**Kick-off: pneumatic hand rehabilitation glove, right hand, size M**

Our customer builds air pump units and supplies complete hand trainers to a large home-care equipment manufacturer, which reopens the price every year. It needs a soft robotic glove that closes and opens the hand of a stroke patient who cannot do it alone.

**Volume and cost:** 20,000 a year. Works cost €45 a glove, tooling spread over three years, with 3% less asked each year.

**Supply:** the existing pump unit gives +100 kPa (up to 10% over) or −60 kPa, at 5 L/min. Its outlet is an 8 mm push-in socket with a latch. One hose only.

**The glove must**
- fit hands 160–185 mm long and 80–95 mm wide, with a middle finger 50–60 mm round;
- go onto a clenched hand with one helper;
- curl the fingers 60° at the knuckle, 80° at the middle joint and 50° at the end joint, and bend the thumb;
- give each driven joint 0.10 N m closing and 0.15 N m opening, through the range;
- close fully within 5 s;
- hold an empty 0.1 kg cup between thumb and fingers;
- let a therapist take any digit out of the exercise at the glove; a control that turns must stand 0.6 N m against its stop;
- release all air at once without the pump unit.

**Limits:** 220 g without the wearer. Apart from the hose, nothing more than 40 mm above the back of the hand.

**Duty:** indoors, sweat, wiping with mild soap, 100,000 closings. Skin contact to ISO 10993.

**Means:** we mould plastics and rubber, machine, bend sheet metal, cut and sew textiles, and print prototypes. Regular suppliers cover castings, springs, electronics, tubing, fasteners and toolmaking.

**Design reasoning**

**1. What the joints ask of the air**

A finger is about 18 mm thick, so its joint centres lie 9 mm under the skin of its back. An air actuator on the back, with its axis 11 mm above 2 mm cloth, pulls the finger open at 22 mm from the joint. When it pushes, the reaction returns through the middle of the cloth, so the closing arm is only 12 mm.

Opening governs the size: 0.15 N m / 22 mm = 6.8 N, which at 60 kPa needs 114 mm². I take an effective diameter of 13 mm, 133 mm². That gives 13.3 N at 100 kPa and 8.0 N under vacuum.

**2. One chamber that pushes and pulls**

- *Flat fabric bladders* are light, but they collapse under vacuum and cannot pull.
- *Bladders with return springs* fail on torque: closing has 13.3 N × 12 mm = 0.16 N m, and a spring that gives 0.15 N m would eat nearly all of it.
- *A corrugated bellows* does both. Pressure lengthens it, the finger under it cannot lengthen, and so the finger curls. Vacuum draws it straight.

The bellows is 17 mm over the folds with 10 mm necks, a 0.7 mm wall and a pitch of 2.25 mm. A 90° bend needs 1.57 × 22 = 34.6 mm from twelve folds, 2.9 mm each. Silicone of 80 Shore A takes that at an estimated 27% strain. At a finger's end joint only six folds work and open further, so the 100,000 closings have to be tested.

All five digits take at most about 230 cm³ of free air a stroke, 2.8 s at 5 L/min. A bellows 1.3 times as wide would need 4.7 s before the pump slows under load.

**3. Three short lengths to a digit**

One tube 108 mm long would save couplings. But the rubber is pressed on a ribbed mandrel, and the 8 mm necks must then stretch over 15.6 mm ribs to come off. A 36 mm length passes 12 ribs, not 36, and a leak scraps only a third of the digit. Blow moulding would avoid the mandrel, but would not set the bore of the cuffs.

The price aim settles it: one straight length fills ten of the fifteen places, 200,000 a year from one tool. Four other shapes serve the thumb and little finger. The cost is ten PP couplings and their seals. A 9 mm barb stretches the 8 mm cuff by 12%.

**4. Keeping a pressurised column on a finger**

A free bellows bows sideways under pressure. Every digit is therefore held at five necks between its ends, with five or six folds from one to the next. The necks snap between the rails of PA6 clips sewn to the cloth, or on a long finger's last neck between rails on the cap, and a yoke closes each over the top. Over a coupling the clip is 6 mm long, and the yoke presses both cuffs onto an anvil under them. Elsewhere on the fingers 3 mm is enough.

At the fingertip the thrust acts 11 mm above the cloth: 13.3 × 11 = 146 N mm. The cap's sole runs along the end phalanx, and with 17 mm from its first stitches to the pocket's tip they see about 8.6 N on a long finger. The little finger has 12 mm there, and about 12 N.

**5. Cloth that stretches, and a wrist that opens flat**

The back must lengthen over bent joints, so the strips are 2 mm nylon-faced neoprene without reinforcing tape.  Lengths of strip lap by 15 mm under the coupling clips, with stitches 6 mm from each cut end.

A closed sleeve would not pass a clenched hand. The 3 mm wrist wrap is sewn on the back only; its halves stand 2 mm apart in the palm, and a hook-and-loop flap closes it.

**6. A thumb that can oppose**

Three thumb joints are driven. A sixth bellows could swing the thumb out of the palm, but adds another air channel, valve and set of fittings. The helper sets this swing instead, up to 45°, and a strap holds it.

For the cup, the thumb is the limit: 0.12 N m over at most 90 mm is 1.3 N. A 0.1 kg cup needs 1.0 N on each side at a friction of 0.5.

**7. Taking out one digit**

Five solenoid valves at 20 g would add 100 g, wiring and a driver to a 220 g glove, and their price recurs five times. Five moulded quarter-turn valves do the job. An acetal plug turns in a greased NBR liner, squeezed 14%. The lever lies along the tube when open, and lugs on body and plug stop it.

A plain shut-off would trap the air of a digit taken out while it is curled, and hold it clenched even with the hose pulled. So the plug has a third hole, 1.5 mm wide, that faces the digit's tube when the lever is shut, and a vent of the same width leads out through the liner and the barrel's side. The supply closes at about 50° of the turn, just as the vent opens. At 100 kPa the vent passes roughly 0.3 L/s, so a digit's 46 cm³ is gone in well under a second.

On top of the distributor the valves would stand about 46 mm above the hand. The fingers' four sit in the tubes ahead of it, at 33 mm, and the thumb's hangs in its tube beside the wrist. Levers 24 mm long at a pitch of 19 mm would collide when shut; rolled 20°, they pass with 2 mm between them, and a lever's tip clears the next barrel by about 0.5 mm.

**8. Distributor, tubes and hose**

An ABS manifold with six barbs lies in a 90 × 34 × 21 mm ABS box on the wrist. ABS lets its end plug be solvent-cemented. Four tubes run forward, the thumb's loops round the wrist, and one hose comes in. Polyurethane tube, 6 × 4 mm, fits the barbs of manifold, valves, nipples and hose plug. The glove has no wire or sensor.

**Making**

- Injection moulding: PA6 clips, yokes, holders and caps, for snaps that flex; PP nipples, couplings and tip plugs; acetal valves and hose plug; ABS distributor. Most faces along the draw have draft, and slides make the cross bores and the valves' vents.
- Rubber moulding on mandrels: bellows and valve liners.
- Cloth: flat panels die-cut; curved or stepped ones stretched over a last or pad and trimmed.
- Bought: tube, two 2.2 × 9.5 screws, one 5.5 × 1.5 O-ring.

**Assembly and service**

1. Sew the wrap's back seam and the distributor's base.
2. Lap the strips and sew on clips, holders and caps while the cloth lies open, so a straight needle reaches every hole.
3. Join the back panel to the wrap, close the finger pockets and sew on the thumb.
4. Cement the manifold's plug, push on all six tubes, lay the manifold in and screw on the cover, which grips them.
5. Sew on bindings, flap and strap.
6. Push each digit's bellows together, leak-test it, snap it in and fit the yokes.
7. Fit valves, tubes and hose plug; cycle the glove. Liner, plug and valve would also go in half a turn wrong. The liner's vent belongs at the barrel's, and the plug's third hole opposite them when the lever is open. Seen from the lever, with the digit's tube pointing up, the vent is on the left. On every glove, each lever is then shut in turn with the digits curled under pressure: its digit must go slack, and the others stay curled.

Spreading a yoke's legs frees it, so one bellows length can be replaced.

**Check against the brief**

- Closing torque 0.10 N m: **missed in a full fist.** I estimate 10 N left at half a fist, 0.12 N m, but 6.5 N in a full one, 0.08 N m, and less at a finger's end joint, where only six folds stretch. Every joint needs 0.10 N m / 12 mm = 8.3 N there, so the bellows must get wider folds, set higher, as those of 17 mm clear the laps by only 0.5 mm. Being softer, they would bow below 110 kPa unless the wall or the clip spacing changes too; diameter, wall and spacing have to be worked out together and tested on the end joint's six, and will cost filling time. The model that follows doesn't have the wider folds, and may not be released without them.
- Opening torque 0.15 N m: met on the fingers by calculation, 8.0 N × 22 mm = 0.18 N m. By estimate missed on the thumb: its bellows is moulded bent, and closing its folds takes part of the pull as the thumb straightens. At its knuckle 35° is 13.4 mm over ten folds, which at 1.45 N/mm a fold takes 1.9 N and leaves 6.1 N × 22 mm = 0.13 N m. Its lengths must be moulded for a straighter thumb, then tested.
- Finger range 60/80/50°: laid out for 70/90/60°; to be tested. Over the end joint only six folds work, 3.8 mm each at 60°. The cloth there must give 10.5 mm within 13.5 mm between stitch rows, 8.5 mm on the little finger, or creep along the finger. Against a stiff finger, part of the stroke is lost there, so the tip strip needs stretchier cloth or more room between those rows. The thumb's bend is to be tested too.
- Closing in 5 s: to be tested; 2.8 s at free flow, and longer with the wider folds.
- Cup of 0.1 kg: to be tested; the margin is small.
- Fit: the long pocket's inside girth of about 65 mm takes a 60 mm finger. Slack on a 50 mm finger, and both ends of the hand range, are to be tested.
- Clenched hand: the wrap opens flat; to be tested with helpers.
- Digits out singly: met, five valves.
- Lever at 0.6 N m: to be tested; about 32 MPa in the body's lugs.
- Release of all air: met by layout. Pulling the hose plug vents every open digit; one behind a shut valve has already emptied through the valve's vent. The 2.2 mm bores pass roughly 0.6 L/s at 100 kPa, so 230 cm³ takes about a second. The vent gives the liner a third opening to seal, which is to be tested for leaks.
- Mass 220 g: estimated at 170 to 195 g; to be weighed.
- Height 40 mm: met, 33 mm with a lever shut.
- One hose, 8 mm socket: one hose is met, and the plug's 7.8 mm nose enters the socket. Its latch groove, 1.8 mm wide and 6.2 mm across the root, must be checked against the socket's drawing, which the customer has yet to give us.
- 100,000 closings, soap and sweat, ISO 10993: to be tested.
- €45 and the yearly reduction: not costed; parts, sewing and three years' tooling have to be priced before release. The shared bellows, hand valves and snap-on yokes are meant to keep the cost down.

The weakest spot is column stability: six folds at their moulded 13.5 mm stay in line to an estimated 110 kPa, which is the pump's upper limit and leaves no margin. Over a middle joint bent 90° they are about 31 mm long and bow sooner, so wall, diameter and clip spacing must be set for that length. This is the first thing to test, on the wider folds.

design.py (build123d, millimetres) builds the pieces and their assembly, and ends with product, the parts list, where each made piece names the folder of its shop programs. Its other words: bodies: what moves as one, the first standing still; joins: how the copies of a body hold; joints: a tree, each at 0 in the pose drawn; stops: copies that meet at the end of a range; cables: drawn only; order: each copy with the way it comes from, and how far; show: about six seconds of the product at work; stands: false if it is held, hung or bolted down; mounted: what a wall, door or bench holds; slings: cloth or cord fast to two bodies; yearly: how many are made in a year; spec: the ratings, loads, sizes and flows of such a product; drives: what moves each axis; tools: tool points with their payload. Part 1 of 2:

FILE: design.py
"""Pneumatic hand rehabilitation glove, right hand, size M, on the hand that wears it.

Pressure lengthens the bellows on the back of each digit. The digit under them cannot lengthen, so
it curls; vacuum pulls it straight. One hose feeds a distributor on the wrist, and a hand
valve takes each digit out of the exercise. The pump unit is a cabinet of its own and is left out.
"""
import math
from collections import Counter
from functools import cache

from build123d import *


# ---- The wearer's hand ----------------------------------------------------------------------
# Height: ten points (x, y) round the hand, over its back, the palm and the thumb's side
HAND_ROWS = {
    0: [(12, 5), (-6, 9), (-24, 5), (-36, -7), (-36, -21), (-24, -33), (-6, -37), (12, -33), (24, -21), (24, -7)],
    22: [(11, 4), (-6, 7), (-23, 4), (-34, -7), (-34, -21), (-23, -32), (-6, -35), (11, -32), (22, -21), (22, -7)],
    44: [(10, 4), (-6, 6), (-23, 4), (-33, -7), (-33, -20), (-23, -30), (-6, -33), (10, -31), (20, -22), (20, -7)],
    66: [(11, 4), (-6, 6), (-23, 4), (-33, -6), (-33, -19), (-22, -29), (-5, -33), (12, -33), (21, -25), (21, -8)],
    88: [(14, 4), (-5, 6), (-25, 4), (-34, -5), (-33, -18), (-21, -27), (-2, -33), (16, -35), (24, -26), (24, -8)],
    110: [(20, 4), (-3, 6), (-26, 4), (-34, -4), (-33, -15), (-20, -23), (1, -30), (20, -37), (30, -27), (29, -8)],
    128: [(26, 4), (0, 6), (-26, 4), (-34, -3), (-32, -13), (-19, -18), (2, -23), (22, -33), (34, -24), (35, -6)],
    146: [(32, 4), (3, 6), (-26, 4), (-32, -2), (-30, -11), (-18, -14), (4, -16), (24, -19), (37, -15), (40, -3)],
    164: [(37, 5), (5, 6), (-25, 5), (-31, 0), (-29, -9), (-17, -12), (5, -12), (27, -12), (41, -9), (44, -1)],
}
# The palm thins out into the webs between the fingers
WEB_ROWS = {
    176: [(31, 4), (4, 5), (-24, 4), (-31, 0), (-29, -6), (-16, -9), (4, -9), (23, -9), (35, -6), (37, 0)],
    183: [(20, 1), (1, 2), (-19, 1), (-24, 0), (-23, -2), (-13, -3), (1, -3), (15, -3), (24, -2), (25, 0)],
}
THENAR = (4, -14, 99)  # the ball of the thumb lies right of this x, before this y and above this z
JOINT_GAP = 0.1

# Finger: middle joint x and z, lean from upright, knuckle to middle joint
FINGERS = {"index": (53.5, 199, 23, 40), "middle": (23.5, 213, 6.5, 44), "ring": (-10.5, 210, -8, 42), "little": (-41, 202, -20, 38)}
LONG = ("index", "middle", "ring")
# Along a finger from its middle joint: end joint, the pocket's mouth and tip, the cap's nose; the heel of its sole and its stitch rows
LONG_FINGER = dict(radius=8.9, width=22, joint=22, mouth=-22, tip=43, nose=55, heel=24, rows=(26, 33, 37))
LITTLE_FINGER = dict(radius=8.2, width=20.5, joint=17, mouth=-11, tip=33, nose=44, heel=19, rows=(21, 25))
BUILD = {name: LONG_FINGER if name in LONG else LITTLE_FINGER for name in FINGERS}
FINGER_RANGE = {"knuckle": 70, "middle joint": 90, "end joint": 60}

# The thumb and its bellows arch about one centre, in a plane before the palm
ARCH_X, THUMB_Y, ARCH_Z, ARCH_R = -11.5, -26, 132, 60.5
ARCH_START, ARCH_STEP = -21, 21.5
CLIPS = 5  # necks that are held on each digit, between its holder and its cap
# Angle on the arch: inner radius, outer radius and half width of the thumb
THUMB_ROWS = {-26: (25, 47.5, 12), -8: (22, 47.5, 12.5), 10: (21, 47.5, 13.5), 27: (22, 47.5, 13), 44: (24, 47.5, 11.5), 60: (26, 47.5, 11),
              74: (28.5, 47.5, 10.5), 85: (33, 47.5, 9.5), 93: (39, 47.5, 7), 97: (44, 47.5, 3)}
THUMB_BASE = (17, 99)  # x and z of the saddle joint
THUMB_KNUCKLE, THUMB_END = ARCH_START + 2 * ARCH_STEP, ARCH_START + 4 * ARCH_STEP  # under the third and the fifth clip
THUMB_JOINT_R, THUMB_BALL, TRAPEZIUM_R = 38.5, 8, 6  # its joints lie as far under its back as a finger's
THUMB_RANGE = {"base": [-28, 0], "knuckle": [-35, 15], "end joint": [-20, 40]}
THUMB_SPREAD = 45  # the saddle joint's second way, out of the palm, to face the fingers

# ---- Cloth: nylon-faced neoprene ------------------------------------------------------------
CLOTH, WRAP, TAPE, HOOK = 2, 3, 0.8, 1.5
BACK_Y = 9  # inner face of back panel and finger strips
SEAM_LIP = 0.6  # the strips stand out round the pockets
POCKET_EDGE_R, POCKET_NOSE_R = 7.5, 15
SLIT = (16, 4.4)
# Where two lengths of a finger's strip meet, one steps up and laps the other; the rows of stitches stay SEAM_ROOM from both cut ends
LAP, SEAM_ROOM, STEP_R, STEP_ANGLE = 15, 6, 2, 30
KNUCKLE_STRIP = (16, 20, 21.5)  # width under the holder, beyond the panel, and at the lap
LITTLE_STRIP = (6.5, 11.5)  # from the little finger's clips to the hand's edge, and toward the ring finger
PANEL_FOOT = [(-42, 110, 3), (33, 117, 3), (42, 138, 3)]  # an ear reaches past the little finger's stitch holes
# The wrap's halves are sewn together on the back only. In the palm they and their tapes stand apart, and the flap alone closes the wrist.
WRAP_SEAM_X, WRAP_TOP, PALM_GAP, WRAP_DEPTH = -9, 125, 2, 45
# Cutting patterns: x, z and the corner's radius
WING = [(-44, 69, 0), (-24, 58, 50), (WRAP_SEAM_X, 54.5, 0), (WRAP_SEAM_X, 119, 0), (-23, 136, 50), (-28, 157, 2), (-44, 157, 0)]
THUMB_SIDE = [(WRAP_SEAM_X, 54.5, 0), (3, 53, 50), (44, 53, 0), (44, WRAP_TOP, 0), (7, WRAP_TOP, 0), (5, 133, 0), (WRAP_SEAM_X, 119, 0)]
FLAP_LIFT = {6: (0, -1), 7: (5, -2), 8: (26, -5), 9: (26, 0)}  # the flap's end stands off these points of the hand
FLAP = [(-44, 73, 0), (-6, 59, 60), (37.5, 60, 17), (37.5, 91, 16), (-19, 123, 0), (-34, 100, 0), (-44, 100, 0)]
BINDING_W, BINDING_BACK, PAD = 5, 3, 0.7  # the tape ends behind the wrist; a patch stands out in its box of stitches
FLAP_HOOK = (13, 80, 20, 24, 0)  # x, z, width, height, lean
STRAP_TURN = 35  # it lies on the heel of the hand, which faces this far toward the little finger
STRAP_LIFT = 2 * WRAP + TAPE
STRAP = [(16.5, 150, 0), (2, 139, 40), (-30, 72, 8), (-15, 64, 8), (12, 120, 80), (21.5, 142, 0)]
STRAP_HOOK = (-12, 91, 10, 22, -26)  # x, z, width, height, lean
THREAD_D, WELT_D, ZIGZAG_W, ZIGZAG_PITCH = 0.6, 1.6, 2.5, 2
ROOT_SEAM, PANEL_SEAM = (11, 35), (-24, 14)  # the zigzag seams of the thumb's root and the back panel run from x to x
BINDING_SEAM_FROM = (-28, -10)  # x at which the stitches on the flap's tape begin, below and above
THUMB_WELT, THUMB_SIDE_SEAM = 45, 140  # degrees round the thumb from its back

# ---- Bellows and what holds them ------------------------------------------------------------
FOLD_D, NECK_D, BELLOWS_WALL, NECK_BORE = 17, 10, 0.7, 8  # the necks are thicker than the folds
FOLD_PITCH, GROOVE_R = 2.25, 0.15  # on a straight finger; a crest is rounded a wall more than a groove
FINGER_FOLDS, OPEN_FOLDS = 6, 5
# A coupling's spigots: the barb stretches the cuff 12%, and a clip squeezes the cuff's wall 10% on the shank
SPIGOT_D, SPIGOT_CREST, SPIGOT_TIP, SPIGOT_L, SPIGOT_BORE = 8.2, 9, 7.6, 4.4, 5.8
# Holder and cap leave the top of a cuff bare, so on nipple and tip plug it seals by its own stretch, on a thicker spigot
END_SPIGOT_D, END_CREST = 8.4, 9.3
STAND_OFF = 11  # cloth to the axis of the bellows
AIR_Y, LAP_STAND = BACK_Y + CLOTH + STAND_OFF, STAND_OFF - CLOTH
FITTING_W, FITTING_TOP, FOOT_T = 16, 8, 1.6
SADDLE_R, SADDLE_H = 16, 2
CLIP_L, NARROW_L, SOLE_L = 6, 3, 7  # on the fingers only the clips round a coupling are wide
SPAN_L = FINGER_FOLDS * FOLD_PITCH
SECTION_L, SHORT_L = 2 * SPAN_L + CLIP_L + NARROW_L, SPAN_L + CLIP_L
COUPLINGS = [-25 + k * SECTION_L for k in range(2)]  # along every finger, between its joints
RAIL_X, RAIL_T, RAIL_TOP, RAIL_GAP, CATCH, CATCH_Y = 4.4, 1.5, 2.8, 9.3, 0.6, -6.8  # a yoke hooks under the barbs on a clip's two rails
YOKE_TOP, YOKE_R, YOKE_PLAY = 7.2, 6, 0.05
ANVIL_W, ANVIL_STEM, ANVIL_SQUEEZE = 3, 1.5, 0.2  # in a wide clip the yoke presses the cuffs onto an anvil between the stitch holes
RAILS_W, BARB_X = 2 * (RAIL_X + RAIL_T), RAIL_X + RAIL_T + CATCH + YOKE_PLAY
JAW_GAP, JAW_FLARE = 9.2, 1  # holder and cap snap over a cuff that has a hard spigot in it
JAW_L, RECESS_W = 1.5, 11.4  # the jaws grip the cuff's end, and a recess before them takes its swell over the barb
FLANGE_D, FLANGE_T, FLANGE_ROOM = 12, 1.5, 12.4
CAP_END, CAP_WALL, CAP_R, CAP_PLAY, TONGUE_L, TONGUE_W, TONGUE_R = 8, 2, 4.5, 0.1, 8, 14, 3
HOLDER_L, HOLDER_TOP, HOLDER_BAR, HOLDER_SILL = 18, 3, 1.8, 3
# Stitch holes: half the distance across, and the rows along the bellows; a straight needle reaches each from above
STITCH_D = 1.5
CLIP_STITCHES, TONGUE_STITCHES, HOLDER_STITCHES = (3, (SEAM_ROOM - LAP / 2, LAP / 2 - SEAM_ROOM)), (4, (-5.6, -8.8)), (4, (-3.5, -7.5, -11.5))
DRAFT = 1
HOLDER_LEANS, CUFF_PLAY = {"index": 16.5, "middle": 8, "ring": -3.5}, 0.25
LITTLE_BEND = [(18, 0), (15.5, 9), (17, 8)]  # back along the hand's edge from the first coupling: distance and lean of two clips and the holder
THUMB_HOLDER = (37, 89, 12)

# ---- Air supply -----------------------------------------------------------------------------
TUBE_D, TUBE_BORE = 6, 4
BARB_L, BARB_SHANK, BARB_CREST, BARB_TIP, AIR_BORE = 7.5, 4.2, 4.9, 3.9, 2.2  # for 6 x 4 tube
BARREL_D, BARREL_H, PORT_AT = 10.6, 12, 6.5
SEAT_D, SEAT_TOP, PLUG_D, PLUG_PLAY, PLUG_CORE_D, CROSS_D = 7.9, 3.5, 5.7, 0.3, 3, 2.4
VENT_D = 1.5  # through plug, liner and barrel; it empties the digit when the lever is shut
# The liner touches the plug only in a band round the ports, squeezed 14%, and fills 85% of its room
LINER_BORE, LINER_RELIEF, BAND_W = 5.35, 6.2, 5.2
EAR_W, EAR_H, END_PLAY = 2, 1.5, 0.2  # two ears keep the liner from turning
PLUG_TAIL = -BARREL_H / 2 - END_PLAY
# The cap slides into two grooves in the plug's tail, and its barbs drop behind a square ledge
KEEPER_T, TAIL_FLATS, TAIL_LEDGE, TAIL_HEAD, TAIL_CORE_D, KEEPER_BARB = 1.3, 4.2, 1.8, 1.2, 2, 0.5
PLUG_END = PLUG_TAIL - KEEPER_T - TAIL_HEAD
HUB_H, LEVER_L, LEVER_W, LEVER_H, STOP_ANGLE = 2.9, 24, 3.2, 4.5, 45
VALVE_Z, VALVE_ROLL = 97, 20  # rolled, the shut levers pass each other
THUMB_VALVE = (33, 58, 5)  # x, z and lean
BOX_X, BOX_Z, BOX_L, BOX_W, BOX_H, BOX_R, BOX_WALL = -7, 61, 90, 34, 21, 13, 1.3
BASE_T, SCREW_X, SCREW_SEAT, BOSS_TOP = 1.5, 38.5, 2.5, 4.5
# Two pads under the base sit astride the wrist and are sewn to the wrap
WRIST_R, WRIST_X, PAD_X, PAD_Y, PAD_W, PAD_L, PAD_STITCH_PITCH = 90, -6, 14, -4.5, 10, 18, 5
PORT_PITCH = 19
PORTS = {name: (1.5 - k) * PORT_PITCH for k, name in enumerate(FINGERS)}
MANIFOLD_D, MANIFOLD_L, MANIFOLD_BORE, STOPPER_L = 8.4, 66, 6.4, 3
MANIFOLD_Z, CRADLE_X, RIB_T = AIR_Y - BACK_Y, 24.6, 1.2
THUMB_FEED_LOW = (28.5, -2, 17)  # the thumb's tube hangs in a loop round the wrist
HOSE_END = (12, 70, 6)
PLUG_GRIP_D, PLUG_GRIP_L, PLUG_NOSE_D, PLUG_NOSE_L = 12, 16, 7.8, 11  # for the pump unit's 8 mm air socket
O_RING_BORE, O_RING_CORD, O_RING_AT = 5.5, 1.5, 24
LATCH_D, LATCH_W, LATCH_AT = 6.2, 1.8, 19.5  # the socket's latch drops into this groove

UP = (Align.CENTER, Align.CENTER, Align.MIN)
FAR = 120  # reaches through any piece


# ---- Places ---------------------------------------------------------------------------------
def place(x, y, z, lean):
    return Location((x, y, z), (0, lean, 0))


def on_finger(name, along=0, y=0):
    x, z, lean, _ = FINGERS[name]
    return place(x, 0, z, lean) * Pos(0, y, along)


def on_arch(angle, radius=ARCH_R):
    a = math.radians(angle)
    return place(ARCH_X + radius * math.cos(a), THUMB_Y, ARCH_Z + radius * math.sin(a), -angle)


def finger_stations(name):
    """Base holder, the five necks that are held, and the cap."""
    first, second = COUPLINGS
    if name in LONG:
        cuff = on_finger(name, first - CLIP_L / 2, AIR_Y).position
        holder = place(*cuff, HOLDER_LEANS[name]) * Pos(0, 0, CLIP_L / 2 - CUFF_PLAY - SECTION_L)
        return [holder, holder * Pos(0, 0, SECTION_L / 2), *(on_finger(name, first + k * SECTION_L / 2, AIR_Y) for k in range(5))]
    stations, lean = [on_finger(name, along, AIR_Y) for along in (first, first + SECTION_L / 2, second, second + SHORT_L)], FINGERS[name][2]
    for distance, next_lean in LITTLE_BEND:
        chord, lean = Vector(0, 0, distance).rotate(Axis.Y, (lean + next_lean) / 2), next_lean
        stations.insert(0, place(*(stations[0].position - chord), lean))
    return stations


def holder_place(name):
    return STATIONS[name][0]


ARCH = Pos(ARCH_X, THUMB_Y, ARCH_Z)
ARCH_ANGLES = [ARCH_START + k * ARCH_STEP for k in range(CLIPS + 1)]
THUMB_SEAM = ARCH_ANGLES[3] + ARCH_STEP / 2  # clear of the clips' stitches
STATIONS = {name: finger_stations(name) for name in FINGERS} | {"thumb": [place(THUMB_HOLDER[0], THUMB_Y, *THUMB_HOLDER[1:]), *map(on_arch, ARCH_ANGLES)]}
JOINED_AT = {name: (3, 5) if name == "little" else (2, 4) for name in STATIONS}  # the stations that have a coupling
FOOT_INWARD = Rot(0, 0, -90)  # a fitting's foot faces the arch's centre
BOX = Plane((BOX_X, BACK_Y, BOX_Z), x_dir=(1, 0, 0), z_dir=(0, 1, 0)).location
IN_LINE = Plane((0, 0, 0), x_dir=(0, 0, 1), z_dir=(0, 1, 0)).location  # a valve in an upright tube
VALVES = {name: Pos(BOX_X + x, AIR_Y, VALVE_Z) * Rot(0, 0, VALVE_ROLL) * IN_LINE for name, x in PORTS.items()}
VALVES["thumb"] = place(THUMB_VALVE[0], THUMB_Y, *THUMB_VALVE[1:]) * FOOT_INWARD * IN_LINE
DIGITS = list(VALVES)


# ---- Shapes that the cloth is stretched over ------------------------------------------------
def through(rings):
    """A smooth solid through closed rings of points."""
    loops = [Edge.make_spline(ring, [(ring[1] - ring[-1]) * 0.53] * 2, True, list(range(len(ring) + 1)), False) for ring in rings]
    return Solid.make_loft([Wire([loop]) for loop in loops])


def hand_rings(rows, lift={}, start=0):
    rings = [[Vector(x, y, z) + Vector(lift.get(k, (0, 0))) for k, (x, y) in enumerate(row)] for z, row in rows.items()]
    return [ring[start:] + ring[:start] for ring in rings]


@cache
def hand_last(grow=0, part="wing"):
    """The hand up to the knuckles with a layer that thick on it, for the wrap's wing, its thumb side or the flap."""
    core = through(hand_rings(HAND_ROWS, FLAP_LIFT if part == "flap" else {}, 3 if part == "thumb side" else 0))
    return core.offset_3d([], grow) if grow else core


@cache
def thumb_last(grow=0):
    """The bent thumb about the arch's centre."""
    rings = []
    for angle, (inner, outer, half) in THUMB_ROWS.items():
        turns = [k * math.pi / 4 for k in range(8)]
        points = [Vector((inner + outer) / 2 + (outer - inner) / 2 * math.cos(t), half * math.sin(t), 0) for t in turns]
        rings.append([p.rotate(Axis.Y, -angle) for p in points])
    core = through(rings)
    return core.offset_3d([], grow) if grow else core


def finger_last(size, grow=0):
    """The room in a finger pocket; it runs on past the mouth and the back."""
    half, top = size["width"] / 2 - CLOTH + grow, size["tip"] - CLOTH + grow
    with BuildPart() as last:
        with BuildSketch(Plane.YZ) as side:
            Polygon((-half, size["mouth"] - 10), (2 * BACK_Y, size["mouth"] - 10), (2 * BACK_Y, top), (-half, top), align=None)
            fillet(side.vertices().group_by(Axis.Y)[-1].sort_by(Axis.X)[0], POCKET_NOSE_R + grow)
        extrude(amount=half, both=True)
        rim = [e for e in last.edges() if abs(e.center().X) > half - 0.01 and e.center().Y < 2 * BACK_Y - 0.01 and e.center().Z > size["mouth"] - 9]
        fillet(rim, POCKET_EDGE_R + grow)
    return last.part


# ---- Cutting patterns, in x and z -----------------------------------------------------------
def pattern(outline):
    """Corners are x, z and the radius that rounds them."""
    with BuildSketch() as cut:
        Polygon(*[corner[:2] for corner in outline], align=None)
        for x, z, radius in outline:
            if radius:
                fillet(cut.vertices().sort_by_distance((x, z, 0))[0], radius)
    return cut.sketch


def patch_pattern(patch, margin=0):
    x, z, width, height, lean = patch
    with BuildSketch() as cut:
        with Locations((x, z)):
            RectangleRounded(width + 2 * margin, height + 2 * margin, 1.5 + margin, rotation=lean)
    return cut.sketch


def sector_pattern(start, end):
    """Between two angles on the arch."""
    with BuildSketch() as cut:
        Polygon((0, 0), *[Vector(FAR, 0).rotate(Axis.Z, start + (end - start) * k / 2) for k in range(3)], align=None)
    return cut.sketch


def thumb_root_pattern():
    with BuildSketch() as cut:
        add(sector_pattern(-40, THUMB_SEAM))
        split(bisect_by=Plane.XZ.offset(ARCH_Z - WRAP_TOP), keep=Keep.BOTTOM)
    return cut.sketch


def pocket_pattern(end):
    """A finger pocket from its slit to one end."""
    with BuildSketch() as cut:
        with Locations((0, end / 2)):
            Rectangle(2 * FITTING_W, abs(end))
        Ellipse(SLIT[0] / 2, SLIT[1] / 2, mode=Mode.SUBTRACT)
    return cut.sketch


def border_pattern(outline, shift):
    """The strip that a pattern leaves bare when it is moved."""
    with BuildSketch() as cut:
        add(pattern(outline))
        with Locations(shift):
            add(pattern(outline), mode=Mode.SUBTRACT)
    return cut.sketch


def cuff_binding_pattern(outline):
    with BuildSketch() as cut:
        add(border_pattern(outline, (0, BINDING_W)))
        split(bisect_by=Plane.XZ.offset(-FLAP[0][1] - BINDING_W), keep=Keep.TOP)
    return cut.sketch


def palm_binding_pattern():
    with BuildSketch() as cut:
        add(border_pattern(WING, (-BINDING_W, 0)))
        split(bisect_by=Plane.XZ.offset(-FLAP[4][1] - 1), keep=Keep.BOTTOM)
    return cut.sketch


def flap_binding_pattern():
    with BuildSketch() as cut:
        add(pattern(FLAP))
        offset(amount=-BINDING_W, mode=Mode.SUBTRACT)
        # It ends under the strap
        Polygon((-37, 60), (-10, 125), (-60, 125), (-60, 60), align=None, mode=Mode.SUBTRACT)
    return cut.sketch


def panel(outer, inner, cut, back=FAR):
    """Cloth between two lasts, cut to a pattern, and no further back than y = back."""
    with BuildPart() as cloth:
        with BuildSketch(Plane.XZ.offset(-back)):
            add(cut)
        extrude(amount=back + FAR)
        add(outer, mode=Mode.INTERSECT)
        add(inner, mode=Mode.SUBTRACT)
    return cloth.part


# ---- Cloth ----------------------------------------------------------------------------------
def wrap_place(part="wing"):
    """Each half of the wrap is swung a little about the back seam, so that their cut edges meet there and stand apart in the palm."""
    seam, turn = Pos(WRAP_SEAM_X, BACK_Y, 0), math.degrees(math.atan(PALM_GAP / 2 / WRAP_DEPTH))
    return seam * Rot(0, 0, -turn if part == "wing" else turn) * seam.inverse()


def wrap_last(grow=0, part="wing"):
    return wrap_place(part).inverse() * hand_last(grow, part)


def make_wrap_wing():
    return panel(wrap_last(WRAP), wrap_last(), pattern(WING))


def make_wrap_thumb_side():
    return panel(wrap_last(WRAP, "thumb side"), wrap_last(0, "thumb side"), pattern(THUMB_SIDE))


def flap_last(grow):
    return hand_last(grow, "flap")


def strap_last(grow):
    return flap_last(grow).rotate(Axis.Z, STRAP_TURN)


def tab(last, lift, thickness, outline, patch):
    """Cloth that closes on the wrap, raised where its hook patch lies under it."""
    with BuildPart() as cloth:
        add(panel(last(lift + thickness), last(lift), pattern(outline), THENAR[1]))
        add(panel(last(lift + thickness + PAD), last(lift + 1), patch_pattern(patch, 0.4), THENAR[1]))
        add(panel(last(lift + PAD), last(lift - HOOK), patch_pattern(patch), THENAR[1]), mode=Mode.SUBTRACT)
    return cloth.part


def make_flap():
    return tab(flap_last, WRAP, WRAP, FLAP, FLAP_HOOK)


def make_flap_hook_patch():
    return panel(flap_last(WRAP + PAD), flap_last(WRAP + PAD - HOOK), patch_pattern(FLAP_HOOK), THENAR[1])


def make_strap():
    return tab(strap_last, STRAP_LIFT, CLOTH, STRAP, STRAP_HOOK)


def make_strap_hook_patch():
    return panel(strap_last(STRAP_LIFT + PAD), strap_last(STRAP_LIFT + PAD - HOOK), patch_pattern(STRAP_HOOK), THENAR[1])


def make_flap_binding():
    return panel(flap_last(2 * WRAP + TAPE), flap_last(2 * WRAP), flap_binding_pattern(), THENAR[1])


def make_palm_binding():
    return panel(wrap_last(WRAP + TAPE), wrap_last(WRAP), palm_binding_pattern(), -BINDING_BACK)


def make_wing_cuff_binding():
    return panel(wrap_last(WRAP + TAPE), wrap_last(WRAP), cuff_binding_pattern(WING), BINDING_BACK)


def make_thumb_side_cuff_binding():
    return panel(wrap_last(WRAP + TAPE, "thumb side"), wrap_last(WRAP, "thumb side"), cuff_binding_pattern(THUMB_SIDE), BINDING_BACK)


def make_thumb_root():
    return panel(thumb_last(CLOTH), thumb_last(), thumb_root_pattern())


def thumb_tip_last(grow=0):
    """Turned so that the pocket's mouth lies at z = 0."""
    return thumb_last(grow).rotate(Axis.Y, THUMB_SEAM)


def make_thumb_pocket():
    return panel(thumb_tip_last(CLOTH), thumb_tip_last(), sector_pattern(0, 90))


# A pocket is sewn together at its slit
def make_pocket_band(size=LONG_FINGER):
    return panel(finger_last(size, CLOTH), finger_last(size), pocket_pattern(size["mouth"]), BACK_Y)


def make_pocket_tip(size=LONG_FINGER):
    return panel(finger_last(size, CLOTH), finger_last(size), pocket_pattern(size["tip"] + 5), BACK_Y)


def make_little_pocket_band():
    return make_pocket_band(LITTLE_FINGER)


def make_little_pocket_tip():
    return make_pocket_tip(LITTLE_FINGER)


STEP_RAMP, STEP_ROUND = CLOTH / math.tan(math.radians(STEP_ANGLE)), (STEP_R + CLOTH / 2) * math.tan(math.radians(STEP_ANGLE / 2))
STEP_L = STEP_RAMP + 2 * STEP_ROUND
PANEL_TOP, STRIP_TAIL = HOLDER_STITCHES[1][0] + SEAM_ROOM, HOLDER_STITCHES[1][-1] - SEAM_ROOM  # the lap under a holder
SKEW = 1.5  # room for the corner of a lap that lies askew
# A strip's steps: the z at which each leaves the hand, and whether it rises toward the fingertip or the wrist
KNUCKLE_STEPS = [(PANEL_TOP + STEP_L, -1)]
MIDDLE_STEPS = [(COUPLINGS[0] + LAP / 2 + SKEW + STEP_L, -1), (COUPLINGS[1] - LAP / 2 - STEP_L, 1)]


def strip_last(steps, grow=0):
    """The back of the hand with the lengths that a strip laps, and a layer that thick on them."""
    low, high = BACK_Y + CLOTH / 2, BACK_Y + 1.5 * CLOTH
    corners = [(y, z + way * run) for z, way in steps for y, run in ((low, STEP_ROUND), (high, STEP_L - STEP_ROUND), (high, FAR))]
    corners = sorted(corners + [(low, FAR)] * (len(steps) == 1), key=lambda corner: corner[1])
    with BuildPart() as last:
        with BuildSketch(Plane.YZ):
            with BuildLine():
                FilletPolyline(*corners, radius=STEP_R + CLOTH / 2)
                Polyline(corners[-1], (0, corners[-1][1]), (0, corners[0][1]), corners[0])
            make_face()
            offset(amount=grow - CLOTH / 2)
        extrude(amount=FITTING_W * 2, both=True)
    return last.part


def stepped_cloth(outline, steps):
    with BuildPart() as cloth:
        add(panel(strip_last(steps, CLOTH), strip_last(steps), pattern(outline)))
        split(bisect_by=Plane.XZ.offset(-BACK_Y / 2), keep=Keep.BOTTOM)
    return cloth.part


def flat_cloth(outline):
    """Die-cut cloth on the back of the hand."""
    with BuildPart() as cloth:
        with BuildSketch(Plane.XZ.offset(-BACK_Y)):
            add(pattern(outline))
        extrude(amount=CLOTH, dir=(0, 1, 0))
    return cloth.part


def sharp(points):
    return [(x, z, 0) for x, z in points]


def beside(name, station, across, along=0):
    """The x and z of a point beside one of a finger's stations, as seen from its holder."""
    at = (holder_place(name).inverse() * STATIONS[name][station] * Pos(across, 0, along)).position
    return at.X, at.Z


def strip_tail():
    return [(KNUCKLE_STRIP[0] / 2, STRIP_TAIL), (KNUCKLE_STRIP[0] / 2, PANEL_TOP + STEP_L + 1)]


def knuckle_strip_outline():
    _, waist, top = KNUCKLE_STRIP
    return sharp(mirrored([*strip_tail(), (waist / 2, PANEL_TOP + 2 * STEP_L), (top / 2, SECTION_L + CUFF_PLAY + LAP / 2)]))


def little_knuckle_strip_outline():
    outer, inner = LITTLE_STRIP
    half, lap = LITTLE_FINGER["width"] / 2, JOINED_AT["little"][0]
    right = [*strip_tail(), beside("little", 1, inner), beside("little", 2, inner), beside("little", lap, half, LAP / 2)]
    left = [beside("little", lap, -half, LAP / 2), beside("little", 2, -outer), beside("little", 1, -outer)]
    return sharp([*right, *left, *[(-outer, z) for _, z in strip_tail()[::-1]]])


def middle_strip_outline(size):
    half = size["width"] / 2 + SEAM_LIP
    return sharp(mirrored([(half, COUPLINGS[0] - LAP / 2), (half, COUPLINGS[1] + LAP / 2)]))


def tip_strip_outline(size):
    half, top, radius = size["width"] / 2 + SEAM_LIP, size["tip"] + SEAM_LIP, POCKET_EDGE_R + CLOTH - 1
    low = COUPLINGS[1] - LAP / 2
    return [(-half, low, 0), (half, low, 0), (half, top, radius), (-half, top, radius)]


def knuckle_strip_place(name):
    return Pos(0, -AIR_Y, 0) * holder_place(name)


def back_panel_outline():
    half = KNUCKLE_STRIP[0] / 2
    tops = [(holder_place(name) * Pos(x, 0, PANEL_TOP)).position for name in FINGERS for x in (half, -half if name in LONG else -LITTLE_STRIP[0])]
    return sharp((at.X, at.Z) for at in tops) + PANEL_FOOT


def make_back_panel():
    return flat_cloth(back_panel_outline())


def make_knuckle_strip():
    return stepped_cloth(knuckle_strip_outline(), KNUCKLE_STEPS)


def make_middle_strip():
    return stepped_cloth(middle_strip_outline(LONG_FINGER), MIDDLE_STEPS)


def make_tip_strip():
    return flat_cloth(tip_strip_outline(LONG_FINGER))


def make_little_knuckle_strip():
    return stepped_cloth(little_knuckle_strip_outline(), KNUCKLE_STEPS)


def make_little_middle_strip():
    return stepped_cloth(middle_strip_outline(LITTLE_FINGER), MIDDLE_STEPS)


def make_little_tip_strip():
    return flat_cloth(tip_strip_outline(LITTLE_FINGER))


# ---- Bellows --------------------------------------------------------------------------------
# Each is pressed on a ribbed mandrel, which gives it its wall and its cuffs' bore, in the shape that it has on the hand
# A clip every few folds keeps it from bowing: six folds of 1.45 N/mm in 13.5 mm stay in line to about 110 kPa
SECTIONS = {  # its stations, the folds from one to the next, and the length of the necks between them
    "finger": (STATIONS["middle"][2:5], FINGER_FOLDS, NARROW_L),
    "little tip": (STATIONS["little"][5:], FINGER_FOLDS, NARROW_L),
    "little knuckle": (STATIONS["little"][:4], OPEN_FOLDS, NARROW_L),
    "thumb base": (STATIONS["thumb"][:3], OPEN_FOLDS, CLIP_L),
    "thumb": (STATIONS["thumb"][2:5], OPEN_FOLDS, CLIP_L),
}


def section_stations(section):
    stations = SECTIONS[section][0]
    return [stations[0].inverse() * at for at in stations]


def fold_arcs(start, finish, folds, inside):
    """The grooves and crests from one neck to the next: the place of each, and the radii and heights of three points on it."""
    reach = (finish.position - start.position).length / 3
    path = Edge.make_bezier(start.position, (start * Pos(0, 0, reach)).position, (finish * Pos(0, 0, -reach)).position, finish.position)
    low, high = NECK_D / 2 + GROOVE_R, FOLD_D / 2 - GROOVE_R - BELLOWS_WALL  # the arcs' centres
    groove, crest = (GROOVE_R + BELLOWS_WALL, GROOVE_R) if inside else (GROOVE_R, GROOVE_R + BELLOWS_WALL)
    rise = Vector(path.length / folds / 2, high - low)
    slope = math.atan2(rise.Y, rise.X) + math.asin((groove + crest) / rise.length)
    arcs = []
    for k in range(2 * folds + 1):
        at, way = path @ (k / folds / 2), path % (k / folds / 2)
        turns = {0: (0, slope / 2, slope), 2 * folds: (-slope, -slope / 2, 0)}.get(k, (-slope, 0, slope))
        centre, radius = (high, crest) if k % 2 else (low, -groove)
        if inside and k in (0, 2 * folds):
            centre = NECK_BORE / 2 + groove
        arcs.append((place(*at, math.degrees(math.atan2(way.X, way.Z))), [(centre + radius * math.cos(t), abs(radius) * math.sin(t)) for t in turns]))
    return arcs


@cache
def bellows_form(section, inside=False, beyond=0):
    """The solid within a section's outer or inner face, from the origin along +z; its cuffs may run on."""
    _, folds, neck = SECTIONS[section]
    stations, radius = section_stations(section), (NECK_BORE if inside else NECK_D) / 2
    halves = [CLIP_L / 2, *[neck / 2] * (len(stations) - 2), CLIP_L / 2]
    arcs = [arc for k in range(len(stations) - 1)
            for arc in fold_arcs(stations[k] * Pos(0, 0, halves[k]), stations[k + 1] * Pos(0, 0, -halves[k + 1]), folds, inside)]
    root, tip = Pos(0, 0, -beyond), stations[-1] * Pos(0, 0, beyond)
    with BuildPart() as form:
        if abs(tip.position.X) < 0.01:
            rounds = [[(r, at.position.Z + z) for r, z in points] for at, points in arcs]
            with BuildSketch(Plane.XZ):
                with BuildLine():
                    Polyline(rounds[-1][2], (radius, tip.position.Z), (0, tip.position.Z), (0, -beyond), (radius, -beyond), rounds[0][0])
                    for points in rounds:
                        ThreePointArc(*points)
                    for first, second in zip(rounds, rounds[1:]):
                        Line(first[2], second[0])
                make_face()
            revolve(axis=Axis.Z)
        else:  # crests and grooves keep their shape, and the flanks take the bend
            rims = [(root, radius, 0), *((at, *point) for at, points in arcs for point in points[::2]), (tip, radius, 0)]
            rims = [Edge.make_circle(r).moved(at * Pos(0, 0, z) * Rot(0, 0, 90)) for at, r, z in rims]
            rounds = [Face.revolve(Edge.make_three_point_arc(*[(0, r, z) for r, z in points]), 360, Axis.Z).moved(at) for at, points in arcs]
            flanks = [Face.make_surface_from_curves(first, second) for first, second in zip(rims[::2], rims[1::2])]
            add(Solid(Shell([Face(Wire(rims[0])), *rounds, *flanks, Face(Wire(rims[-1]))])).fix())
    return form.part


def bellows(section):
    with BuildPart() as part:
        add(bellows_form(section))
        add(bellows_form(section, True, 1), mode=Mode.SUBTRACT)
    return part.part


def make_finger_bellows():
    return bellows("finger")


def make_little_tip_bellows():
    return bellows("little tip")


def make_little_knuckle_bellows():
    return bellows("little knuckle")


def make_thumb_base_bellows():
    return bellows("thumb base")


def make_thumb_bellows():
    return bellows("thumb")


# ---- Clips, caps and holders: z along the bellows, the foot toward -y ------------------------
def turned(profile):
    """A solid of revolution about z, from radii and heights."""
    with BuildPart() as part:
        with BuildSketch(Plane.XZ):
            Polygon(*profile, align=None)
        revolve(axis=Axis.Z)
    return part.part


def barb(shoulder):
    """Radii and heights of a barb for 6 x 4 tube, from its shoulder to its tip."""
    crest = shoulder + BARB_L / 2.5
    return [(BARB_SHANK / 2, shoulder), (BARB_SHANK / 2, crest), (BARB_CREST / 2, crest + 0.3), (BARB_TIP / 2, shoulder + BARB_L)]


def mirrored(half):
    """A whole outline from its right half."""
    return [*half, *[(-x, y) for x, y in half[::-1]]]


def stitch_pins(stitches, stand=STAND_OFF):
    """The holes through a foot that the thread passes."""
    across, rows = stitches
    with BuildPart() as pins:
        with BuildSketch(Plane.XZ.offset(stand + SADDLE_H + 1)):
            with Locations(*[(side * across, z) for side in (-1, 1) for z in rows]):
                Circle(STITCH_D / 2)
        extrude(amount=-SADDLE_H - CAP_WALL - 1.2)
    return pins.part


def rails(foot, length, gap=RAIL_GAP):
    """Two barbed rails that stand on a sole at y = foot; the neck lies between them."""
    outer, jaw = RAIL_X + RAIL_T, gap / 2
    rail = [(RAIL_X - 0.1, foot - 0.5), (outer, foot - 0.5), (outer, CATCH_Y), (BARB_X, CATCH_Y), (BARB_X, CATCH_Y + 0.6), (outer, CATCH_Y + 2.6),
            (outer - 0.07, RAIL_TOP - 0.4), (outer - 0.2, RAIL_TOP), (RAIL_GAP / 2 + 0.4, RAIL_TOP), (jaw, RAIL_TOP - 0.8), (jaw, 0), (RAIL_X, 0)]
    with BuildPart() as part:
        with BuildSketch():
            Polygon(*rail, align=None)
            mirror(about=Plane.YZ)
            Circle(NECK_D / 2, mode=Mode.SUBTRACT)
        extrude(amount=length / 2, both=True, taper=DRAFT / 2)
    return part.part


def anvil(foot):
    """It stands on a sole at y = foot, and its hollow head reaches into the cuffs from below."""
    head = -NECK_D / 2 - ANVIL_SQUEEZE
    half = [(ANVIL_STEM / 2, foot - 0.5), (ANVIL_STEM / 2, head - ANVIL_W / 3), (ANVIL_W / 2, head), (ANVIL_W / 2, 0)]
    with BuildPart() as part:
        with BuildSketch():
            Polygon(*mirrored(half), align=None)
            with Locations((0, ANVIL_SQUEEZE)):
                Circle(NECK_D / 2, mode=Mode.SUBTRACT)
            split(bisect_by=Plane.XZ.offset(NECK_D / 4))
        extrude(amount=CLIP_L / 2, both=True, taper=DRAFT / 2)
    return part.part


def clip(length, sole, stand=STAND_OFF, saddle=False, clamps=False):
    """A sole that is sewn to the cloth, flat or astride the thumb, and two rails between which the neck snaps."""
    with BuildPart() as part:
        with BuildSketch():
            with Locations((0, FOOT_T - stand)):
                Rectangle(sole[0], FOOT_T + SADDLE_H * saddle, align=(Align.CENTER, Align.MAX))
            if saddle:
                with Locations((0, -stand - SADDLE_R)):
                    Circle(SADDLE_R, mode=Mode.SUBTRACT)
        extrude(amount=sole[1] / 2, both=True, taper=DRAFT / 2)
        add(rails(FOOT_T - stand, length))
        if clamps:
            add(anvil(FOOT_T - stand))
        add(stitch_pins(CLIP_STITCHES, stand), mode=Mode.SUBTRACT)
    return part.part


def make_finger_clip():
    return clip(NARROW_L, (2 * BARB_X, SOLE_L))


def make_coupling_clip():
    """It stands on a lap, sewn through both layers, and holds two cuffs on their coupling."""
    return clip(CLIP_L, (RAILS_W, CLIP_L), LAP_STAND, clamps=True)


def make_thumb_clip():
    return clip(CLIP_L, (FITTING_W, SOLE_L), saddle=True, clamps=True)


def yoke(length):
    """It shuts a clip over the neck. Its hooks are square, so the bellows cannot lift it; spreading its legs frees it."""
    low, leg, hook = 0.2 - LAP_STAND, BARB_X + YOKE_PLAY, BARB_X - CATCH
    inside = [(leg - 0.1, low - 1), (leg - 0.1, low), (hook, CATCH_Y - 0.7), (hook, CATCH_Y - YOKE_PLAY), (leg, CATCH_Y - YOKE_PLAY), (leg, RAIL_TOP - 0.8),
              (hook, RAIL_TOP + 0.3), (RAIL_X - 1, RAIL_TOP + 0.3)]
    with BuildPart() as part:
        with BuildSketch() as outline:
            with Locations((0, low)):
                Rectangle(FITTING_W, YOKE_TOP - low, align=(Align.CENTER, Align.MIN))
            fillet(outline.vertices().group_by(Axis.Y)[-1], YOKE_R)
        extrude(amount=length / 2, both=True, taper=DRAFT)
        with BuildSketch():
            Polygon(*mirrored(inside), align=None)
            Circle(NECK_D / 2 + YOKE_PLAY)
        extrude(amount=length, both=True, mode=Mode.SUBTRACT)
    return part.part


def make_clip_yoke():
    return yoke(CLIP_L)


def make_narrow_yoke():
    return yoke(NARROW_L)


def keyhole(low, top):
    """The seat of a cuff in a holder or cap; the jaws flare above their narrowest place, to lead it in."""
    jaw = JAW_GAP / 2
    with BuildPart() as hole:
        with BuildSketch(Plane.XY.offset(low)):
            Circle(NECK_D / 2 + 0.03)
            Polygon(*mirrored([(jaw, 0), (jaw, 2.6), (jaw + JAW_FLARE, FITTING_TOP - 1), (jaw + JAW_FLARE, FITTING_TOP + 2)]), align=None)
        extrude(amount=top - low)
    return hole.part


def jaw_recess():
    """On the folds' side of the jaws, toward +z; it is open and drafted toward the top."""
    half, top = RECESS_W / 2, FITTING_TOP + 2
    with BuildPart() as recess:
        with BuildSketch(Plane.XY.rotated((-DRAFT, 0, 0)).offset(JAW_L)):
            Circle(half)
            Polygon(*mirrored([(half, 0), (half + taper(top), top + 1)]), align=None)
        extrude(amount=CLIP_L / 2 - JAW_L + 1)
    return recess.part


def seat(saddle, grow=0):
    """What a cap stands on, with a layer that thick: flat cloth, or the back of the bent thumb."""
    with BuildPart() as cloth:
        if saddle:
            with Locations(Pos(0, -ARCH_R, 0) * Rot(0, 90, 0) * Rot(0, 0, -90)):
                Torus(ARCH_R - STAND_OFF - SADDLE_R, SADDLE_R + grow)
        else:
            with Locations((0, grow - STAND_OFF, 0)):
                Box(FAR, FAR, FAR, align=(Align.CENTER, Align.MAX, Align.CENTER))
    return cloth.part


def cap_keyhole():
    with BuildPart() as hole:
        add(keyhole(-CLIP_L / 2 - 1, 0.2))
        add(jaw_recess(), rotation=(0, 180, 0))
    return hole.part


def cap(nose=CAP_END, heel=-CLIP_L / 2 - TONGUE_L, stitches=TONGUE_STITCHES, saddle=False):
    """It is sewn on by its sole. The tip plug's knob lies in its pocket, and pushes and pulls it."""
    low, front = -STAND_OFF - SADDLE_H * saddle, -CLIP_L / 2
    floor = Plane.XZ.offset(-low)
    hollows = [(-CAP_PLAY, CAP_END - CAP_WALL)] + [(CAP_END, nose - CAP_END - CAP_WALL)] * (nose > CAP_END + 2 * CAP_WALL)
    with BuildPart() as sole:
        with BuildSketch(floor) as plan:
            with Locations((0, heel)):
                Rectangle(TONGUE_W, front - heel + 1, align=(Align.CENTER, Align.MIN))
            fillet(plan.vertices().group_by(Axis.Y)[0], TONGUE_R)
        extrude(amount=low, taper=DRAFT)
        add(seat(saddle, CAP_WALL), mode=Mode.INTERSECT)
    with BuildPart() as pocket:
        with BuildSketch(floor):
            for start, length in hollows:
                with Locations((0, start)):
                    Rectangle(FLANGE_ROOM - 0.1, length, align=(Align.CENTER, Align.MIN))
        extrude(amount=low - FITTING_TOP - 1, taper=-DRAFT / 2)
        add(seat(saddle, CAP_WALL), mode=Mode.SUBTRACT)
    with BuildPart() as part:
        with BuildSketch(floor):
            with Locations((0, front)):
                Rectangle(FITTING_W, nose - front, align=(Align.CENTER, Align.MIN))
        extrude(amount=low - FITTING_TOP, taper=DRAFT / 2)
        fillet([e for e in part.edges() if e.center().Y > low + 1 and e.center().Z > front + 1], CAP_R)
        add(sole.part)
        add(pocket.part, mode=Mode.SUBTRACT)
        add(seat(saddle), mode=Mode.SUBTRACT)
        add(cap_keyhole(), mode=Mode.SUBTRACT)
        add(stitch_pins(stitches), mode=Mode.SUBTRACT)
    return part.part


def cap_on(size, section):
    """Its sole lies along the whole end phalanx: the fingertip bears its nose, and the stitches at its heel take the rest of the tilt."""
    at = COUPLINGS[1] + section
    return cap(size["nose"] - at, size["heel"] - at, (TONGUE_STITCHES[0], [row - at for row in size["rows"]]))


def barb_windows():
    """Notches in the finger cap's sole, under the barbs of its rails."""
    with BuildPart() as windows:
        with BuildSketch(Plane.XZ.offset(-CATCH_Y)):
            with Locations((0, -SECTION_L / 2)):
                Rectangle(FITTING_W + 2, NARROW_L + 0.4)
                Rectangle(RAILS_W - 2 * YOKE_PLAY, CLIP_L, mode=Mode.SUBTRACT)
        extrude(amount=STAND_OFF + CATCH_Y + 1)
    return windows.part


def make_finger_cap():
    """Rails on its sole hold the last neck, so the last six folds only pass the thrust on."""
    with BuildPart() as posts:
        with BuildSketch(Plane.XZ.offset(STAND_OFF)):
            Rectangle(FITTING_W, NARROW_L)
        extrude(amount=-2 * STAND_OFF, taper=DRAFT / 2)
        add(rails(CAP_WALL - STAND_OFF, NARROW_L, NECK_D), mode=Mode.INTERSECT)
    with BuildPart() as part:
        add(cap_on(LONG_FINGER, SECTION_L))
        with Locations((0, 0, -SECTION_L / 2)):
            add(posts.part)
        add(barb_windows(), mode=Mode.SUBTRACT)
    return part.part


def make_little_cap():
    return cap_on(LITTLE_FINGER, SHORT_L)


def make_thumb_cap():
    return cap(saddle=True)


def holder_channel():
    """Open toward the top: room for the needle, then for the nipple and its tube, and the keyhole at its upper end."""
    with BuildPart() as channel:
        with BuildSketch():
            with Locations((0, CAP_WALL - LAP_STAND)):
                Rectangle(FLANGE_ROOM, LAP_STAND + FITTING_TOP + 1, align=(Align.CENTER, Align.MIN))
        extrude(amount=HOLDER_TOP - HOLDER_L - 1, taper=-DRAFT / 2)
        add(keyhole(0, HOLDER_TOP + 0.5))
    return channel.part


def make_base_holder():
    """On a finger it is sewn through the knuckle strip's tail and the back panel."""
    low, top = HOLDER_TOP - HOLDER_L, FITTING_TOP + 0.5
    sill, bar = HOLDER_SILL - LAP_STAND, top - HOLDER_BAR
    with BuildPart() as holder:
        with BuildSketch(Plane.YZ):
            Polygon((-LAP_STAND, low), (top, low), (top, HOLDER_TOP), (-LAP_STAND, HOLDER_TOP), align=None)
            Polygon((sill, low + HOLDER_BAR), (bar, low + HOLDER_BAR), (bar, -0.3), (sill, -0.3), align=None, mode=Mode.SUBTRACT)
        extrude(amount=FITTING_W / 2, both=True, taper=DRAFT / 2)
        chamfer(holder.edges().filter_by(Axis.Z).filter_by_position(Axis.Y, top - 0.5, top + 1).filter_by(lambda e: abs(e.center().X) > 1), 0.8)
        add(holder_channel(), mode=Mode.SUBTRACT)
        add(jaw_recess(), mode=Mode.SUBTRACT)
        add(stitch_pins(HOLDER_STITCHES, LAP_STAND), mode=Mode.SUBTRACT)
    return holder.part


def spigot(way=1, shank=SPIGOT_D, crest=SPIGOT_CREST, grip=CLIP_L / 2):
    """Radii and heights of a spigot, from its root to its tip; its barb rises just beyond the clip or the jaws."""
    return [(r, way * z) for r, z in ((shank / 2, 0), (shank / 2, grip), (crest / 2, CLIP_L / 2 + 0.3), (SPIGOT_TIP / 2, SPIGOT_L))]


def end_spigot(way=1):
    return spigot(way, END_SPIGOT_D, END_CREST, JAW_L)


def spigot_bore(start=0):
    """It opens toward +z."""
    return cone(SPIGOT_BORE, start, SPIGOT_L + 1)


def nipple_bore():
    low = -FLANGE_T - BARB_L - 1
    with BuildPart() as bore:
        add(turned([(0, low), (AIR_BORE / 2, low), (AIR_BORE / 2 + 0.1, 0), (0, 0)]))
        add(spigot_bore())
    return bore.part


def make_nipple():
    tail = [(r, -z) for r, z in barb(FLANGE_T)]
    with BuildPart() as nipple:
        add(turned([(0, SPIGOT_L), *end_spigot()[::-1], (FLANGE_D / 2, -0.03), (FLANGE_D / 2, 0.06 - FLANGE_T), *tail, (0, tail[-1][1])]))
        add(nipple_bore(), mode=Mode.SUBTRACT)
    return nipple.part


def make_coupling():
    """Two spigots back to back, inside the cuffs of two sections."""
    with BuildPart() as coupling:
        add(turned([(0, -SPIGOT_L), *spigot(-1)[:0:-1], *spigot()[1:], (0, SPIGOT_L)]))
        add(spigot_bore(-SPIGOT_L - 1), mode=Mode.SUBTRACT)
    return coupling.part


KNOB_L = CAP_END - CAP_WALL - 2 * CAP_PLAY


def tip_plug_hollows():
    """In its knob and in its spigot."""
    return cone(FLANGE_D - 2 * FLANGE_T, FLANGE_T, KNOB_L + 1), spigot_bore().rotate(Axis.X, 180)


def make_tip_plug():
    """It shuts the last cuff; its hollow knob fills the cap's pocket."""
    knob = FLANGE_D / 2
    with BuildPart() as plug:
        add(turned([(0, -SPIGOT_L), *end_spigot(-1)[::-1], (knob, 0.03), (knob, KNOB_L - 0.4), (knob - 0.4, KNOB_L - 0.03), (0, KNOB_L - 0.03)]))
        add(tip_plug_hollows(), mode=Mode.SUBTRACT)
    return plug.part


# ---- Hand valve: the plug along z, the air along x -------------------------------------------
def taper(height, draft=DRAFT):
    return height * math.tan(math.radians(draft))


def cone(diameter, low, top, draft=DRAFT / 2):
    """That wide at z = 0, and drafted to widen upward."""
    return turned([(0, low), (diameter / 2 + taper(low, draft), low), (diameter / 2 + taper(top, draft), top), (0, top)])


def port():
    """A shoulder and its barb along z, from the middle of a valve or of the manifold."""
    return turned([(0, 0), (TUBE_D / 2 - 0.3, 0), (TUBE_D / 2 - 0.3, PORT_AT), *barb(PORT_AT), (0, PORT_AT + BARB_L)])


def port_bore(beyond=1):
    end = PORT_AT + BARB_L
    return turned([(0, 0), (AIR_BORE / 2, 0), (AIR_BORE / 2 + 0.06, end), (AIR_BORE / 2 + 0.06, end + beyond), (0, end + beyond)])


def barrel_bore(top=SEAT_TOP):
    """The liner's seat, which opens downward."""
    return cone(SEAT_D, -BARREL_H / 2, top, -DRAFT / 2)

def liner_bore():
    band, low, top = LINER_BORE / 2, -BARREL_H / 2 - 2, BARREL_H / 2
    return turned([(0, low), (LINER_RELIEF / 2, low), (LINER_RELIEF / 2, -BAND_W / 2 - 0.4), (band - taper(BAND_W / 2, DRAFT / 2), -BAND_W / 2),
                   (band + taper(top, DRAFT / 2), top), (0, top)])


def stop_pair(start, inner):
    """Two lugs that face each other across the barrel's rim."""
    with BuildPart() as lugs:
        for turn in (start, start + 180):
            with BuildSketch(Plane.XZ.rotated((0, 0, turn))):
                with Locations((inner, BARREL_H / 2)):
                    Rectangle(BARREL_D / 2 - inner, HUB_H, align=Align.MIN)
            revolve(axis=Axis.Z, revolution_arc=STOP_ANGLE)
    return lugs.part


def make_valve_body():
    half, radius = BARREL_H / 2, BARREL_D / 2
    with BuildPart() as body:
        add(turned([(0, -half), (radius, -half), (radius + taper(half), 0), (radius, half), (0, half)]))
        add(stop_pair(90 - STOP_ANGLE / 2, PLUG_D / 2 + 1))
        with Locations(Rot(0, 90, 0), Rot(0, -90, 0)):
            add(port())
        with Locations(Rot(0, 90, 0), Rot(0, -90, 0)):
            add(port_bore(), mode=Mode.SUBTRACT)
        add(barrel_bore(), mode=Mode.SUBTRACT)
        add(cone(PLUG_D + PLUG_PLAY, 0, half + 1), mode=Mode.SUBTRACT)  # the plug runs in this collar
        with Locations((0, 0, -half)):
            Box(EAR_W, 2 * BARREL_D, EAR_H, align=UP, mode=Mode.SUBTRACT)
        Cylinder(VENT_D / 2, BARREL_D, rotation=(-90, 0, 0), align=UP, mode=Mode.SUBTRACT)  # the vent, toward +y
    return body.part


def make_valve_liner():
    """The plug goes in with silicone grease, and turns with about 25 N mm: 2 N at the lever's tip, which the tubes hold."""
    with BuildPart() as liner:
        add(barrel_bore(BAND_W / 2))
        with Locations((0, 0, -BARREL_H / 2)):
            Box(EAR_W, BARREL_D - 0.6, EAR_H, align=UP)
        add(liner_bore(), mode=Mode.SUBTRACT)
        Cylinder(CROSS_D / 2, BARREL_D, rotation=(0, 90, 0), mode=Mode.SUBTRACT)
        Cylinder(VENT_D / 2, BARREL_D, rotation=(-90, 0, 0), align=UP, mode=Mode.SUBTRACT)
    return liner.part


LEVER_Z = BARREL_H / 2 + HUB_H + END_PLAY
PLUG_WEB = 2.4  # half the solid length round the cross hole


def plug_cores():
    top, radius, tail = LEVER_Z + LEVER_H, PLUG_CORE_D / 2, TAIL_CORE_D / 2
    return (turned([(0, PLUG_WEB), (radius, PLUG_WEB), (radius + taper(top), top), (0, top)]),
            turned([(0, PLUG_END), (tail, PLUG_END), (tail - 0.06, -PLUG_WEB), (0, -PLUG_WEB)]))


def plug_crossings():
    """Across the plug: the air way, and the two grooves and the ledge for the cap."""
    with BuildPart() as crossings:
        with BuildSketch(Plane.YZ.offset(-PLUG_D / 2 - 0.5)):
            Circle(CROSS_D / 2)
            with Locations(*[(side * (TAIL_FLATS / 2 + 0.75), PLUG_TAIL - KEEPER_T / 2) for side in (-1, 1)]):
                Rectangle(1.5, KEEPER_T + 0.08)
        extrude(amount=BARREL_D + 2)
        with BuildSketch(Plane.YZ.offset(TAIL_LEDGE)):
            with Locations((0, PLUG_TAIL - KEEPER_T / 2)):
                Rectangle(TAIL_FLATS, KEEPER_T + 0.08)
        extrude(amount=BARREL_D / 2)
    return crossings.part


def make_valve_plug():
    with BuildPart() as plug:
        add(cone(PLUG_D, PLUG_END, LEVER_Z))
        chamfer(plug.edges().sort_by(Axis.Z)[0], 0.4)
        # Its lugs have a quarter turn between those of the body
        with Locations((0, 0, END_PLAY)):
            add(stop_pair(90 + STOP_ANGLE / 2, PLUG_D / 2))
        with BuildSketch(Plane.XY.offset(LEVER_Z)):
            SlotOverall(LEVER_L, LEVER_W)
            Circle(BARREL_D / 2)
        extrude(amount=1.2, taper=DRAFT)
        with BuildSketch(Plane.XY.offset(LEVER_Z)):
            SlotOverall(LEVER_L, LEVER_W)
            Circle(PLUG_D / 2 + 0.5)
        extrude(amount=LEVER_H, taper=DRAFT)
        add(plug_cores(), mode=Mode.SUBTRACT)
        add(plug_crossings(), mode=Mode.SUBTRACT)
        # Shut, this hole faces the digit's tube, and one end of the air way faces the vent
        Cylinder(VENT_D / 2, BARREL_D, rotation=(90, 0, 0), align=UP, mode=Mode.SUBTRACT)
    return plug.part


def make_valve_cap():
    """A fork that snaps onto the plug's tail; it keeps the plug and the liner in their barrel."""
    flat, radius = TAIL_FLATS / 2 + 0.08, BARREL_D / 2 - 0.2
    jaw, ledge = flat - KEEPER_BARB, TAIL_LEDGE + 0.08
    with BuildPart() as fork:
        with BuildSketch():
            Circle(radius)
            with BuildSketch(mode=Mode.SUBTRACT):
                Circle(PLUG_D / 2)
                Rectangle(2 * flat, PLUG_D, align=(Align.CENTER, Align.MAX), mode=Mode.INTERSECT)
                Rectangle(2 * flat, ledge, align=(Align.CENTER, Align.MIN))
            Polygon(*mirrored([(jaw, 0), (jaw, PLUG_D / 2), (flat + 0.4, radius)]), align=None, mode=Mode.SUBTRACT)
        extrude(amount=-KEEPER_T)
    return fork.part


# ---- Distributor: x along it, +y toward the forearm, z away from the wrist ---------------------
PORT_PLACES = [Pos(x, 0, 0) * Rot(90, 0, 0) for x in PORTS.values()] + [Pos(PORTS[name], 0, 0) * Rot(-90, 0, 0) for name in ("index", "little")]
MANIFOLD_TAPER = 0.6


def manifold_bore(beyond=1):
    end, radius = MANIFOLD_L / 2, MANIFOLD_BORE / 2
    return turned([(0, 1.6 - end), (radius - MANIFOLD_TAPER, 1.6 - end), (radius, end - STOPPER_L), (radius, end + beyond), (0, end + beyond)]).rotate(Axis.Y, 90)


def make_manifold():
    with BuildPart() as manifold:
        Cylinder(MANIFOLD_D / 2, MANIFOLD_L, rotation=(0, 90, 0))
        with Locations(*PORT_PLACES):
            add(port())
        with Locations(*PORT_PLACES):
            add(port_bore(), mode=Mode.SUBTRACT)
        add(manifold_bore(), mode=Mode.SUBTRACT)
    return manifold.part


def make_manifold_plug():
    """Solvent-cemented into the gallery's mouth."""
    pin, hollow = MANIFOLD_BORE / 2 - 0.03, MANIFOLD_BORE / 2 - 1.2
    return turned([(0, 1.2), (MANIFOLD_D / 2 - 0.1, 1.2), (MANIFOLD_D / 2, 0), (pin, 0), (pin, 0.4 - STOPPER_L), (pin - 0.3, -STOPPER_L), (hollow, -STOPPER_L), (hollow - 0.1, 0), (0, 0)])


def box_outline(inset):
    with BuildSketch() as outline:
        RectangleRounded(BOX_L - 2 * inset, BOX_W - 2 * inset, BOX_R - inset)
    return outline.sketch


COVER_RIM, COVER_EDGE_R = 0.5, 4


def cover_form(inset=0):
    with BuildPart() as form:
        with BuildSketch(Plane.XY.offset(COVER_RIM)):
            add(box_outline(inset))
        extrude(amount=BOX_H - COVER_RIM - inset, taper=DRAFT)
        fillet(form.edges().group_by(Axis.Z)[-1], COVER_EDGE_R - inset)
    return form.part


def tube_notches():
    """Open toward the rim, so that the cover goes on over the fitted tubes; they grip them against a pull."""
    radius = TUBE_D / 2 - 0.25
    with BuildPart() as notch:
        with BuildSketch(Plane.XZ.offset(BOX_W / 2 - 7)):
            with BuildLine():
                Polyline((-radius, MANIFOLD_Z), (-radius - 0.5, 0), (radius + 0.5, 0), (radius, MANIFOLD_Z))
                ThreePointArc((radius, MANIFOLD_Z), (0, MANIFOLD_Z + radius), (-radius, MANIFOLD_Z))
            make_face()
        extrude(amount=8, dir=(0, -1, 0))
    return [Pos(x, 0, 0) * notch.part for x in PORTS.values()] + [Pos(PORTS[name], 0, 0) * Rot(0, 0, 180) * notch.part for name in ("index", "little")]


def manifold_seat():
    with BuildPart() as seat:
        with Locations((0, 0, MANIFOLD_Z)):
            Cylinder(MANIFOLD_D / 2 + 0.1, MANIFOLD_L, rotation=(0, 90, 0))
    return seat.part
